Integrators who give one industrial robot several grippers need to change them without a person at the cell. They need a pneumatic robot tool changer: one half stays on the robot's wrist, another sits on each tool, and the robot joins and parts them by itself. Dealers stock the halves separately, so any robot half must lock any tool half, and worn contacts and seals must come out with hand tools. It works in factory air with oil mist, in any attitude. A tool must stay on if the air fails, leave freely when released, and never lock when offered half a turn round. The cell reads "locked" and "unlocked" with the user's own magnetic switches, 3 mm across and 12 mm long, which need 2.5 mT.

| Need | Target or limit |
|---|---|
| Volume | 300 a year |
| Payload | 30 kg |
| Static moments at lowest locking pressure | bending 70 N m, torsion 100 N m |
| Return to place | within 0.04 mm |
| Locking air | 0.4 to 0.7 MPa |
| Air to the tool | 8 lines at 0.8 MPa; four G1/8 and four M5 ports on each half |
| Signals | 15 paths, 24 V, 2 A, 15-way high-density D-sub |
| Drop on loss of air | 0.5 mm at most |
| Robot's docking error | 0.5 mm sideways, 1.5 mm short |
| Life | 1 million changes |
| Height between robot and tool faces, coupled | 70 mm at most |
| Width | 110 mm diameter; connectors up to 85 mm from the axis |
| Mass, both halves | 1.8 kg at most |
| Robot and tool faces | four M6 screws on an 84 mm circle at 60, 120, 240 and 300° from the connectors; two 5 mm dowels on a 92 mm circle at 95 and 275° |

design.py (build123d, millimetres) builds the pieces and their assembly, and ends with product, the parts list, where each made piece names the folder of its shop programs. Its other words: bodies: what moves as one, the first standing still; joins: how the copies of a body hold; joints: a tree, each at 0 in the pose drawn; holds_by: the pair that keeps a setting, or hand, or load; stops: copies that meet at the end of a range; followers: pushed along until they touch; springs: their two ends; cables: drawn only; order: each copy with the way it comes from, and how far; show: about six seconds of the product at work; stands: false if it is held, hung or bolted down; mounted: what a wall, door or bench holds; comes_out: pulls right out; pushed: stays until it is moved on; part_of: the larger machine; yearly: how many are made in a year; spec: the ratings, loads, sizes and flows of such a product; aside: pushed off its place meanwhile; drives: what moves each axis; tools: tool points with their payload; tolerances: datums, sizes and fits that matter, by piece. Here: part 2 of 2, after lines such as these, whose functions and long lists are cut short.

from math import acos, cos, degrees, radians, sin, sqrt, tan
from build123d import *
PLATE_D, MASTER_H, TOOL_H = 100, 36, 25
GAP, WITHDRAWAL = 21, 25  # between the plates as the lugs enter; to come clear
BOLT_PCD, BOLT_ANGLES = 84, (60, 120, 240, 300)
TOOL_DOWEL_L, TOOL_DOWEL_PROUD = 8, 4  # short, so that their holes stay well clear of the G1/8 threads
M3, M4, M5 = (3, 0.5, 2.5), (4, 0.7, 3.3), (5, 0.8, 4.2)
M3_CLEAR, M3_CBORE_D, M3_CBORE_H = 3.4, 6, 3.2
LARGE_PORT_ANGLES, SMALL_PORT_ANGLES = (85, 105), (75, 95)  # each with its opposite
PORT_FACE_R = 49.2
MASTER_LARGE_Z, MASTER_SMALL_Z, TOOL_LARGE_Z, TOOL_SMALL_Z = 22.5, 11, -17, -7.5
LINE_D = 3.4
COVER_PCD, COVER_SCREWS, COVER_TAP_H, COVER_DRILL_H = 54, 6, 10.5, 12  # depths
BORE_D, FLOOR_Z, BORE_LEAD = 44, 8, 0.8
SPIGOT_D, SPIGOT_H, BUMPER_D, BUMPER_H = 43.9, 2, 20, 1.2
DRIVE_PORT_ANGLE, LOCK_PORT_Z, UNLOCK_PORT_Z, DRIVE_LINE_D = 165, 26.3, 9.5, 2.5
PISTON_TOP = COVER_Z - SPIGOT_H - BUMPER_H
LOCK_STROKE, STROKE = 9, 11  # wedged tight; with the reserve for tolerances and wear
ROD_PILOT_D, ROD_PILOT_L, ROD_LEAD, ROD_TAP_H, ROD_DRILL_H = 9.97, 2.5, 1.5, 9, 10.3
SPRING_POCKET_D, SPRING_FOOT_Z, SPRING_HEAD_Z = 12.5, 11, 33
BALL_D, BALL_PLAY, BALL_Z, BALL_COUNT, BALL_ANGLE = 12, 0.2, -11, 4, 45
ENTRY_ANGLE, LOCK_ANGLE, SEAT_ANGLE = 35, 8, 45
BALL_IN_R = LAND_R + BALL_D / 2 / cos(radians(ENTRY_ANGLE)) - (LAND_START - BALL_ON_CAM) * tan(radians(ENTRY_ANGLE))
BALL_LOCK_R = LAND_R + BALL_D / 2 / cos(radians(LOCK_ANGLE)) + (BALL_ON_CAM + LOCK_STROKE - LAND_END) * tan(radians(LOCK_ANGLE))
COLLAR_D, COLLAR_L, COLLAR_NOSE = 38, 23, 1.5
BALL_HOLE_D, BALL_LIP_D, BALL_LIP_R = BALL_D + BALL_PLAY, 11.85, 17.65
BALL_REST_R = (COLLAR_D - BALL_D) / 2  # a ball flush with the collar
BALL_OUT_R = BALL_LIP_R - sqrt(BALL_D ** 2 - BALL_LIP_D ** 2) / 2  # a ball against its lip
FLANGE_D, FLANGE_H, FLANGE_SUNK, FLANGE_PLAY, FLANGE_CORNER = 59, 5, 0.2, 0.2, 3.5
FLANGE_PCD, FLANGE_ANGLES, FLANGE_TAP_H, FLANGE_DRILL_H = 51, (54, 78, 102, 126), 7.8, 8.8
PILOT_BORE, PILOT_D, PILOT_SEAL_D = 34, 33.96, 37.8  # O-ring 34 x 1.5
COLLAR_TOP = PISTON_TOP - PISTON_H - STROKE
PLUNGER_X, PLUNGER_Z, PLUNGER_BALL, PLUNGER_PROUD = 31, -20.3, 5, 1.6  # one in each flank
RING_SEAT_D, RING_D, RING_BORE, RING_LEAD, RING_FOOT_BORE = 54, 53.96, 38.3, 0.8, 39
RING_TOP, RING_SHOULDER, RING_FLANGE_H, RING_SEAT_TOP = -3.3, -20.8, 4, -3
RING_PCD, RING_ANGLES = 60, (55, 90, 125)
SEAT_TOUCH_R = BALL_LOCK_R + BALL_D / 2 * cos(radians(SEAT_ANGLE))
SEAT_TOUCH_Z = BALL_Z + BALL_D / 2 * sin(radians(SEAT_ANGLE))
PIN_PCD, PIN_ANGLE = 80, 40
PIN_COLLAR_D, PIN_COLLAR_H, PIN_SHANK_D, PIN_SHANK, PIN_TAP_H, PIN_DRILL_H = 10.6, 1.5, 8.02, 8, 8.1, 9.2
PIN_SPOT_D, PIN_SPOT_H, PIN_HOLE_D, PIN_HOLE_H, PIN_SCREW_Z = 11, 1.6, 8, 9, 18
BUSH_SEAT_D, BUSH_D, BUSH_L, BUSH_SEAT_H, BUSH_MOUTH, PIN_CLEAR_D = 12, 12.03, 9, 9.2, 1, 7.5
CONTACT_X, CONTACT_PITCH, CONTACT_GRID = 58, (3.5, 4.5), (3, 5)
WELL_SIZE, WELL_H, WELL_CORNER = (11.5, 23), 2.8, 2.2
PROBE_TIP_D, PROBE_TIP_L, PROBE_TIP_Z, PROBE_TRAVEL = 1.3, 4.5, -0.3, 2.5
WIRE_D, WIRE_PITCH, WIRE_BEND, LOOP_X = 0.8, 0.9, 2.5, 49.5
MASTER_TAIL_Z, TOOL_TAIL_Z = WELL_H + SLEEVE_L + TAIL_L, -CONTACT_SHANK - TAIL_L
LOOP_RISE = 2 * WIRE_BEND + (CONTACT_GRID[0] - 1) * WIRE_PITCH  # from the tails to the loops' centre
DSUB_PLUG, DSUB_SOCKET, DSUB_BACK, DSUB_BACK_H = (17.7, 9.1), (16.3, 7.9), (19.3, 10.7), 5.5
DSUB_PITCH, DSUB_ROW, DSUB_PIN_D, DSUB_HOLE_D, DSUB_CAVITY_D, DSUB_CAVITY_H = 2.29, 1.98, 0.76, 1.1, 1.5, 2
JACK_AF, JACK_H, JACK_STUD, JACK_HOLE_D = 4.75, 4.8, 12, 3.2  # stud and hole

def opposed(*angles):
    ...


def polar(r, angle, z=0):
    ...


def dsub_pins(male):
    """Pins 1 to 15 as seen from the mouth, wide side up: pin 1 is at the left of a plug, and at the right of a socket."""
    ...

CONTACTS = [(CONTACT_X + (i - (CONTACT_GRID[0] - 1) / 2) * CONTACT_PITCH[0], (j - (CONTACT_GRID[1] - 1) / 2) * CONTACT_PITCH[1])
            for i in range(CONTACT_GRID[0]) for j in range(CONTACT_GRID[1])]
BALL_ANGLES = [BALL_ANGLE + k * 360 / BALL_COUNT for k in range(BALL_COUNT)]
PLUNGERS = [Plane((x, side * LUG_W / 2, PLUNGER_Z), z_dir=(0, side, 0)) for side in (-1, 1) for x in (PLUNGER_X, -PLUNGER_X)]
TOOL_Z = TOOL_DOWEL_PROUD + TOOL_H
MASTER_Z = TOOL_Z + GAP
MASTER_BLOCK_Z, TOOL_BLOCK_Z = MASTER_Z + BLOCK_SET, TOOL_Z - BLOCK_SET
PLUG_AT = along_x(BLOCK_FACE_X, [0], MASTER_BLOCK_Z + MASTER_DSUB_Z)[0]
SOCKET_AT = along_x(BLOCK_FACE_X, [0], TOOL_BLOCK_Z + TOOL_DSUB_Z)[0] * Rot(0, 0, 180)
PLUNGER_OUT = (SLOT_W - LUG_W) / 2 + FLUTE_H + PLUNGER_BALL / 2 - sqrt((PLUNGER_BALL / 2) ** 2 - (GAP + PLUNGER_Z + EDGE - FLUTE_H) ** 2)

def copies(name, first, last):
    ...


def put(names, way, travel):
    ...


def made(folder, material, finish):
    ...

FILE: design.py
def wires(body, tail_z, dsub_at, male):
    """Contact n to pin n. Each wire makes a loop in the niche, long enough to reach the D-sub while that is still outside its window."""
    way, out = 1 if male else -1, []
    rising, centre = (0, 0, way), tail_z + way * LOOP_RISE
    for (x, y), pin in zip(CONTACTS, dsub_pins(male)):
        end = (dsub_at * Pos(*pin, DSUB_CAVITY_H - DSUB_BACK_H)).position
        radius = WIRE_BEND + (CONTACTS[-1][0] - x) / CONTACT_PITCH[0] * WIRE_PITCH
        run = centre - way * radius
        points = [((x, y, tail_z), rising), ((x - WIRE_BEND, y, run), INSIDE), ((LOOP_X, y, run), INSIDE), ((LOOP_X - radius, y, centre), rising),
                  ((LOOP_X, y, centre + way * radius), OUTSIDE), ((end.X - DSUB_CAVITY_H, end.Y, end.Z), OUTSIDE), (tuple(end), OUTSIDE)]
        if x > CONTACTS[0][0]:
            points.insert(1, ((x, y, run - way * WIRE_BEND), rising))
        out.append({"d": WIRE_D, "finish": "red plastic", "through": [[body, list(at), list(heading)] for at, heading in points]})
    return out


GOLD = "#d2a24c anodised aluminium"
ALLOY, TOUGH_STEEL, RACE_STEEL = "aluminium 6061-T6", "alloy steel 42CrMo4", "bearing steel 100Cr6"
PROBE, PLUNGER = "plug-in spring probe 1.6 mm, 2 A, 1 N", "press-fit ball plunger 6 x 7, stainless, light spring, 4 to 7 N"
ABOVE, BELOW, OUTSIDE, INSIDE = (0, 0, 1), (0, 0, -1), (1, 0, 0), (-1, 0, 0)
WAYS = len(CONTACTS)
RATED_PUSH, PEAK_PUSH = (round(air * 0.785 * BORE_D ** 2) for air in (0.49, 0.7))  # N, at these MPa
BALL_LOAD = 2000  # N, proof load: a quarter of the clamp force at 0.7 MPa if there were no friction, twice the greased one

product = {
    "name": "Pneumatic robot tool changer, 30 kg",
    "yearly": 300,
    "pieces": {
        "Master body": made("master_body", ALLOY, GOLD),
        "Tool body": made("tool_body", ALLOY, GOLD),
        "Cover": made("cover", ALLOY, GOLD),
        "Piston": {**made("piston", "stainless steel 303", "stainless steel"), "threads": [
            {"male": False, "d": M5[0], "pitch": M5[1], "from": [0, 0, -ROD_PILOT_L], "to": [0, 0, ROD_TAP_H - ROD_PILOT_L]}]},
        "Cam": made("cam", RACE_STEEL, "steel"),
        "Ball collar": made("ball_collar", TOUGH_STEEL, "blackened steel"),
        "Locking ring": made("locking_ring", RACE_STEEL, "steel"),
        "Guide pin": made("guide_pin", TOUGH_STEEL, "steel"),
        "Guide bush": made("guide_bush", RACE_STEEL, "blackened steel"),
        "Key pin": made("key_pin", TOUGH_STEEL, "steel"),
        "Key bush": made("key_bush", RACE_STEEL, "blackened steel"),
        "Safety spring": made("safety_spring", "spring steel", "steel"),
        "Port seal": made("port_seal", "rubber NBR", "black rubber"),
        "Master housing": made("master_housing", "acetal (POM)", "black plastic"),
        "Tool housing": made("tool_housing", "acetal (POM)", "black plastic"),
        "Lock ball": {"bought": "BALL 12"},
        "Magnet": {"bought": "ring magnet 36 x 28 x 2, bonded NdFeB, radially magnetised", "finish": "dark grey plastic", "grams": 5},
        "Cover O-ring": {"bought": "ORING 45x1.5", "material": "rubber NBR"},
        "Piston O-ring": {"bought": "ORING 39x2.5", "material": "rubber NBR"},
        "Rod O-ring": {"bought": "ORING 16x1.8", "material": "rubber NBR"},
        "Collar O-ring": {"bought": "ORING 34x1.5", "material": "rubber NBR"},
        "Cover screw": {"bought": "ISO4762 M4x10", "finish": "stainless steel"},  # A2-70, 2 N m
        "Cam screw": {"bought": "ISO7380 M5x16", "finish": "blackened steel"},  # class 10.9
        "Pin screw": {"bought": "ISO4762 M4x16", "finish": "blackened steel"},  # class 12.9
        "Collar screw": {"bought": "ISO4762 M3x8", "finish": "blackened steel"},  # class 12.9
        "Ring screw": {"bought": "ISO7380 M3x8", "finish": "blackened steel"},  # class 10.9
        "Housing screw": {"bought": "ISO4762 M3x25", "finish": "stainless steel"},  # 0.3 N m, on acetal
        "Dowel": {"bought": "ISO2338 5x12", "finish": "stainless steel"},
        "Tool dowel": {"bought": "ISO2338 5x8", "finish": "stainless steel"},
        "Plunger case": {"bought": PLUNGER, "finish": "stainless steel", "material": "stainless steel 303", "grams": 0.6},
        "Plunger ball": {"bought": PLUNGER, "finish": "chrome", "material": "stainless steel 420", "grams": 0.5},
        "Probe sleeve": {"bought": "barbed probe receptacle 2 mm, 2 A, crimp tail", "finish": "gold", "material": "brass C360", "grams": 0.08},
        "Probe barrel": {"bought": PROBE, "finish": "gold", "material": "brass C360", "grams": 0.04},
        "Probe tip": {"bought": PROBE, "finish": "gold", "material": "brass C360", "grams": 0.05},
        "Contact": {"bought": "barbed target contact 2 mm, 2 A, crimp tail", "finish": "gold", "material": "brass C360", "grams": 0.2},
        "D-sub plug": {"bought": "D-sub HD15 male connector, crimp contacts, 2 A", "finish": "nickel", "grams": 6},
        "D-sub socket": {"bought": "D-sub HD15 female connector, crimp contacts, 2 A", "finish": "nickel", "grams": 7},
        "Jack screw": {"bought": "D-sub jack screw 4-40, stud M3 x 12", "finish": "nickel", "material": "brass C360", "grams": 1, "threads": [
            {"male": True, "d": M3[0], "pitch": M3[1], "from": [0, 0, 0], "to": [0, 0, -JACK_STUD]}]},
        "Jack nut": {"bought": "ISO10511 M3", "finish": "stainless steel"},
    },
    "bodies": {
        "tool": ["Tool body-1"],
        "master": ["Master body-1", "Cover-1", "Cover O-ring-1", "Safety spring-1", "Ball collar-1", "Rod O-ring-1", "Collar O-ring-1",
                   "Master housing-1", "D-sub plug-1", *copies("Cover screw", 1, COVER_SCREWS), *copies("Collar screw", 1, 8),
                   "Guide pin-1", "Key pin-1", *copies("Pin screw", 1, 2), *copies("Port seal", 1, 8), *copies("Plunger case", 1, 4),
                   *copies("Dowel", 1, 2), *copies("Probe sleeve", 1, WAYS), *copies("Probe barrel", 1, WAYS),
                   *copies("Jack screw", 1, 2), *copies("Jack nut", 1, 2), *copies("Housing screw", 1, 2)],
        "piston": ["Piston-1", "Piston O-ring-1", "Magnet-1", "Cam-1", "Cam screw-1"],
        **{f"ball {k}": [f"Lock ball-{k}"] for k in range(1, BALL_COUNT + 1)},
        **{f"plunger {k}": [f"Plunger ball-{k}"] for k in range(1, len(PLUNGERS) + 1)},
        **{f"probe {k}": [f"Probe tip-{k}"] for k in range(1, WAYS + 1)},
    },
    # Every screw that goes into a body, the piston or a pin takes medium thread locker, which isn't listed;
    # a port seal is both squeezed in its pocket and caught by its bead
    "joins": [
        *[[c, "Master body-1", "press"] for c in ["Guide pin-1", "Key pin-1", *copies("Dowel", 1, 2)]],
        *[[c, "Master body-1", "press"] for c in copies("Plunger case", 1, 4) + copies("Port seal", 1, 8)],
        *[[c, "Tool body-1", "press"] for c in ["Guide bush-1", "Key bush-1", *copies("Tool dowel", 1, 2)]],
        ["Magnet-1", "Piston-1", "glue"],
        *[[c, "Master housing-1", "press"] for c in copies("Probe sleeve", 1, WAYS)],
        *[[f"Probe barrel-{k}", f"Probe sleeve-{k}", "press"] for k in range(1, WAYS + 1)],
        *[[c, "Tool housing-1", "press"] for c in copies("Contact", 1, WAYS)],
    ],
    # Any master locks any tool plate: these sizes put the balls on the locking ramp, and the ring round the collar.
    # Gauged over balls, the ring's seat is ground to +-0.02 from its shoulder, and the cam's tracks to +-0.01 from its axis.
    "tolerances": {
        "Master body": {
            "datums": [polar(PIN_PCD / 2, 0), polar(PILOT_BORE / 2, 0, FLOOR_Z - 1), polar((PIN_PCD + PIN_HOLE_D) / 2, PIN_ANGLE + 180, PIN_SHANK / 2)],
            "features": [{"at": polar(FLANGE_PCD / 2, 90, FLANGE_H), "place": 0.02},
                         *[{"at": polar(PIN_PCD / 2, a, PIN_SHANK / 2), "d": PIN_HOLE_D, "size": "H7", "position": 0.04} for a in opposed(PIN_ANGLE)]]},
        "Tool body": {
            "datums": [polar(PIN_PCD / 2, 0), polar(RING_SEAT_D / 2, 90, BALL_Z), polar((PIN_PCD + BUSH_SEAT_D) / 2, PIN_ANGLE + 180, -BUSH_L / 2)],
            "features": [{"at": polar(RING_PCD / 2, 70, RING_SHOULDER), "place": 0.03},
                         *[{"at": polar(PIN_PCD / 2, a, -BUSH_L / 2), "d": BUSH_SEAT_D, "size": "H7", "position": 0.04} for a in opposed(PIN_ANGLE)]]},
        "Ball collar": {
            "datums": [polar(FLANGE_PCD / 2, 90, FLANGE_H), polar(PILOT_D / 2, 0, FLOOR_Z - 1), polar((FLANGE_PCD + M3_CLEAR) / 2, FLANGE_ANGLES[0], FLANGE_H - 1)],
            "features": [feature for a in BALL_ANGLES for feature in (
                {"at": polar(BALL_LOCK_R, a, BALL_Z - BALL_D / 2), "size": "H9", "position": 0.1},
                {"at": polar(COLLAR_D / 2 - 1, a, BALL_Z - BALL_LIP_D / 2), "size": "H9"},
                {"at": polar(BALL_LIP_R, a, BALL_Z + (BALL_D + BALL_PLAY) / 2), "place": 0.05})]},
    },
    "joints": [
        {"name": "dock", "type": "slide", "on": "tool", "moves": "master", "at": [0, 0, TOOL_Z], "axis": BELOW,
         "range": [GAP - WITHDRAWAL, GAP], "comes_out": True, "holds_by": ["Plunger ball-1", "Tool body-1"]},
        {"name": "lock", "type": "slide", "on": "master", "moves": "piston", "at": [0, 0, MASTER_Z + PISTON_TOP], "axis": BELOW,
         "range": [0, STROKE]},
        *[{"name": f"ball {k}", "type": "slide", "on": "master", "moves": f"ball {k}", "at": polar(BALL_REST_R, a, MASTER_Z + BALL_Z),
           "axis": polar(1, a), "range": [BALL_IN_R - BALL_REST_R, BALL_OUT_R - BALL_REST_R]} for k, a in enumerate(BALL_ANGLES, 1)],
        *[{"name": f"plunger {k}", "type": "slide", "on": "master", "moves": f"plunger {k}", "at": tuple(p.origin + (0, 0, MASTER_Z)),
           "axis": tuple(p.z_dir), "range": [-PLUNGER_OUT, PLUNGER_PROUD - PLUNGER_OUT]} for k, p in enumerate(PLUNGERS, 1)],
        *[{"name": f"probe {k}", "type": "slide", "on": "master", "moves": f"probe {k}", "at": [x, y, MASTER_BLOCK_Z + WELL_H],
           "axis": ABOVE, "range": [0, PROBE_TRAVEL]} for k, (x, y) in enumerate(CONTACTS, 1)],
    ],
    "stops": [
        {"joint": "dock", "at": GAP, "between": ["Tool body-1", "Master body-1"]},
        {"joint": "lock", "at": 0, "between": ["Piston-1", "Cover-1"]},
        {"joint": "lock", "at": STROKE, "between": ["Piston-1", "Ball collar-1"]},
    ],
    "followers": [
        *[{"joint": f"ball {k}", "between": [f"Lock ball-{k}", "Cam-1", "Locking ring-1"], "pushed": True} for k in range(1, BALL_COUNT + 1)],
        *[{"joint": f"plunger {k}", "between": [f"Plunger ball-{k}", "Tool body-1"], "toward": 1} for k in range(1, len(PLUNGERS) + 1)],
        *[{"joint": f"probe {k}", "between": [f"Probe tip-{k}", f"Contact-{k}"], "toward": -1} for k in range(1, WAYS + 1)],
    ],
    "springs": [{"copy": "Safety spring-1", "from": ["piston", [0, 0, MASTER_Z + SPRING_FOOT_Z]],
                 "to": ["master", [0, 0, MASTER_Z + SPRING_HEAD_Z]]}],
    # The cylinder's force at 0.49 and at 0.7 MPa. Greased, the wedge clamps the plates with 2.7 and 3.7 kN;
    # at 0.49 MPa the balls draw 30 kg in across a gap of 2 mm.
    "drives": [{"joint": "lock", "by": ["Master body-1", "Piston-1"], "rated": RATED_PUSH, "peak": PEAK_PUSH, "speed": 40}],
    # The payload hangs on the locked balls, not on the piston, and without air on the cam's safety land
    "tools": [{"on": "Tool body-1", "at": [0, 0, TOOL_DOWEL_PROUD], "payload_kg": 30}],
    # Supply: the changer has no rail of its own. Air, 0.4 to 0.7 MPa, comes from the cell's 5/2 valve to the M5 lock and unlock ports.
    # Signals: 15 paths of 24 V, 2 A each, pin to pin, fused in the robot's controller: D-sub plug, AWG 26 wire, sleeve, spring probe,
    # contact, wire, D-sub socket. There is no motor, brake or encoder; the stop circuit and the pressure switch belong to the cell.
    # The user's lock and unlock switches read the piston's magnet from their seats, and go to two 24 V inputs of the controller.
    # Each wire is crimped at both ends on the bench and goes in with its sleeve or contact; its other end is drawn out through the
    # window and clicks into the D-sub, which is then pushed home.
    "cables": [*wires("master", MASTER_BLOCK_Z + MASTER_TAIL_Z, PLUG_AT, male=True),
               *wires("tool", TOOL_BLOCK_Z + TOOL_TAIL_Z, SOCKET_AT, male=False)],
    "order": [
        {"put": ["Master body-1"]},
        put(copies("Dowel", 1, 2), ABOVE, 15),
        *[put([f"Plunger case-{k}", f"Plunger ball-{k}"], p.z_dir, 12) for k, p in enumerate(PLUNGERS, 1)],
        put(copies("Port seal", 1, 8), BELOW, 30),
        put(["Guide pin-1", "Key pin-1"], BELOW, 35),
        put(copies("Pin screw", 1, 2), ABOVE, 40),
        {"group": "collar", "steps": [{"put": ["Ball collar-1"]}, put(["Rod O-ring-1"], ABOVE, 10), put(["Collar O-ring-1"], ABOVE, 10)]},
        put(["@collar"], BELOW, 40),
        put(copies("Collar screw", 1, 8), BELOW, 40),
        *[{"put": [f"Lock ball-{k}"], "path": [polar(-BALL_REST_R, a), [0, 0, -25]]} for k, a in enumerate(BALL_ANGLES, 1)],
        {"group": "piston", "steps": [{"put": ["Piston-1"]}, put(["Magnet-1"], BELOW, 35), put(["Piston O-ring-1"], ABOVE, 10)]},
        put(["@piston"], ABOVE, 50),
        # The cam goes in with a track at each ball; from then on the balls keep it from turning.
        {**put(["Cam-1"], BELOW, 30), "aside": {f"Lock ball-{k}": polar(BALL_OUT_R - BALL_REST_R, a) for k, a in enumerate(BALL_ANGLES, 1)}},
        put(["Cam screw-1"], BELOW, 35),
        put(["Safety spring-1"], ABOVE, 40),
        put(["Cover O-ring-1"], ABOVE, 15),
        put(["Cover-1"], ABOVE, 20),
        put(copies("Cover screw", 1, COVER_SCREWS), ABOVE, 20),
        {"group": "master block", "steps": [
            {"put": ["Master housing-1"]},
            put(copies("Probe sleeve", 1, WAYS), BELOW, 15),
            *[put([f"Probe barrel-{k}", f"Probe tip-{k}"], BELOW, 15) for k in range(1, WAYS + 1)],
            put(["D-sub plug-1"], OUTSIDE, 15), put(copies("Jack screw", 1, 2), OUTSIDE, 20), put(copies("Jack nut", 1, 2), INSIDE, 25)]},
        put(["@master block"], OUTSIDE, 20),
        put(copies("Housing screw", 1, 2), OUTSIDE, 40),
        {"group": "tool plate", "steps": [
            {"put": ["Tool body-1"]},
            put(["Guide bush-1", "Key bush-1"], ABOVE, 15),
            put(["Locking ring-1"], BELOW, 30),
            put(copies("Ring screw", 1, 6), BELOW, 20),
            put(copies("Tool dowel", 1, 2), BELOW, 15),
            {"group": "tool block", "steps": [
                {"put": ["Tool housing-1"]}, put(copies("Contact", 1, WAYS), ABOVE, 10),
                put(["D-sub socket-1"], OUTSIDE, 15), put(copies("Jack screw", 3, 4), OUTSIDE, 20), put(copies("Jack nut", 3, 4), INSIDE, 25)]},
            put(["@tool block"], OUTSIDE, 20),
            put(copies("Housing screw", 3, 4), OUTSIDE, 40)]},
        put(["@tool plate"], BELOW, 20),
    ],
    "show": [
        {"move": {"dock": GAP}, "seconds": 1.5},
        {"move": {"lock": LOCK_STROKE}, "seconds": 1},
        {"move": {"lock": 0}, "seconds": 1},
        {"move": {"dock": GAP - BALL_D / 2}, "seconds": 1},
        {"move": {"dock": GAP - WITHDRAWAL}, "seconds": 0.8},
        {"move": {"dock": 0}, "seconds": 0.7},
    ],
    "stands": False,
    "mounted": ["Tool body-1"],
    "part_of": "industrial robot",
    "spec": {
        "grams": 1550,
        "size": [None, PLATE_D, None],
        "volts": 24,
        "mates": [[body, face] for body in ("Master body-1", "Tool body-1") for face in ("G1/8", "M5", f"PCD {BOLT_PCD}")],
        "loads": [{"in": "Master body-1", "bar": 8}, {"in": "Cover-1", "bar": 7},
                  *[{"on": "Locking ring-1", "newtons": round(BALL_LOAD / sin(radians(SEAT_ANGLE))), "way": polar(1, a, tan(radians(SEAT_ANGLE))),
                     "at": polar(SEAT_TOUCH_R, a, TOOL_Z + SEAT_TOUCH_Z)} for a in BALL_ANGLES],
                  *[{"on": "Ball collar-1", "newtons": BALL_LOAD, "way": BELOW,
                     "at": polar(BALL_LOCK_R, a, MASTER_Z + BALL_Z - BALL_D / 2)} for a in BALL_ANGLES]],
        "work": [{"drive": "lock", "by": "fluid", "out": "ball 1", "travel": round(BALL_LOCK_R - BALL_REST_R, 1), "newtons": 850, "rated": RATED_PUSH}],
        "flows": [
            *[{"of": "air", "bar": 8, "in": polar(PORT_FACE_R - 1, a, TOOL_Z + upper), "out": polar(PORT_FACE_R - 1, a, TOOL_Z + lower),
               "open": {"dock": GAP}, "bore": LINE_D}
              for angles, upper, lower in ((LARGE_PORT_ANGLES, MASTER_LARGE_Z, TOOL_LARGE_Z), (SMALL_PORT_ANGLES, MASTER_SMALL_Z, TOOL_SMALL_Z))
              for a in opposed(*angles)],
            {"of": "air", "bar": 7, "in": polar(PORT_FACE_R - 1, DRIVE_PORT_ANGLE, MASTER_Z + LOCK_PORT_Z),
             "out": polar(BUMPER_D / 2 + 4, 90, MASTER_Z + PISTON_TOP + BUMPER_H / 2)},
            {"of": "air", "bar": 7, "in": polar(PORT_FACE_R - 1, DRIVE_PORT_ANGLE, MASTER_Z + UNLOCK_PORT_Z),
             "out": polar(BUMPER_D / 2 + 4, 90, MASTER_Z + COLLAR_TOP + STROKE / 2)},
        ],
    },
}
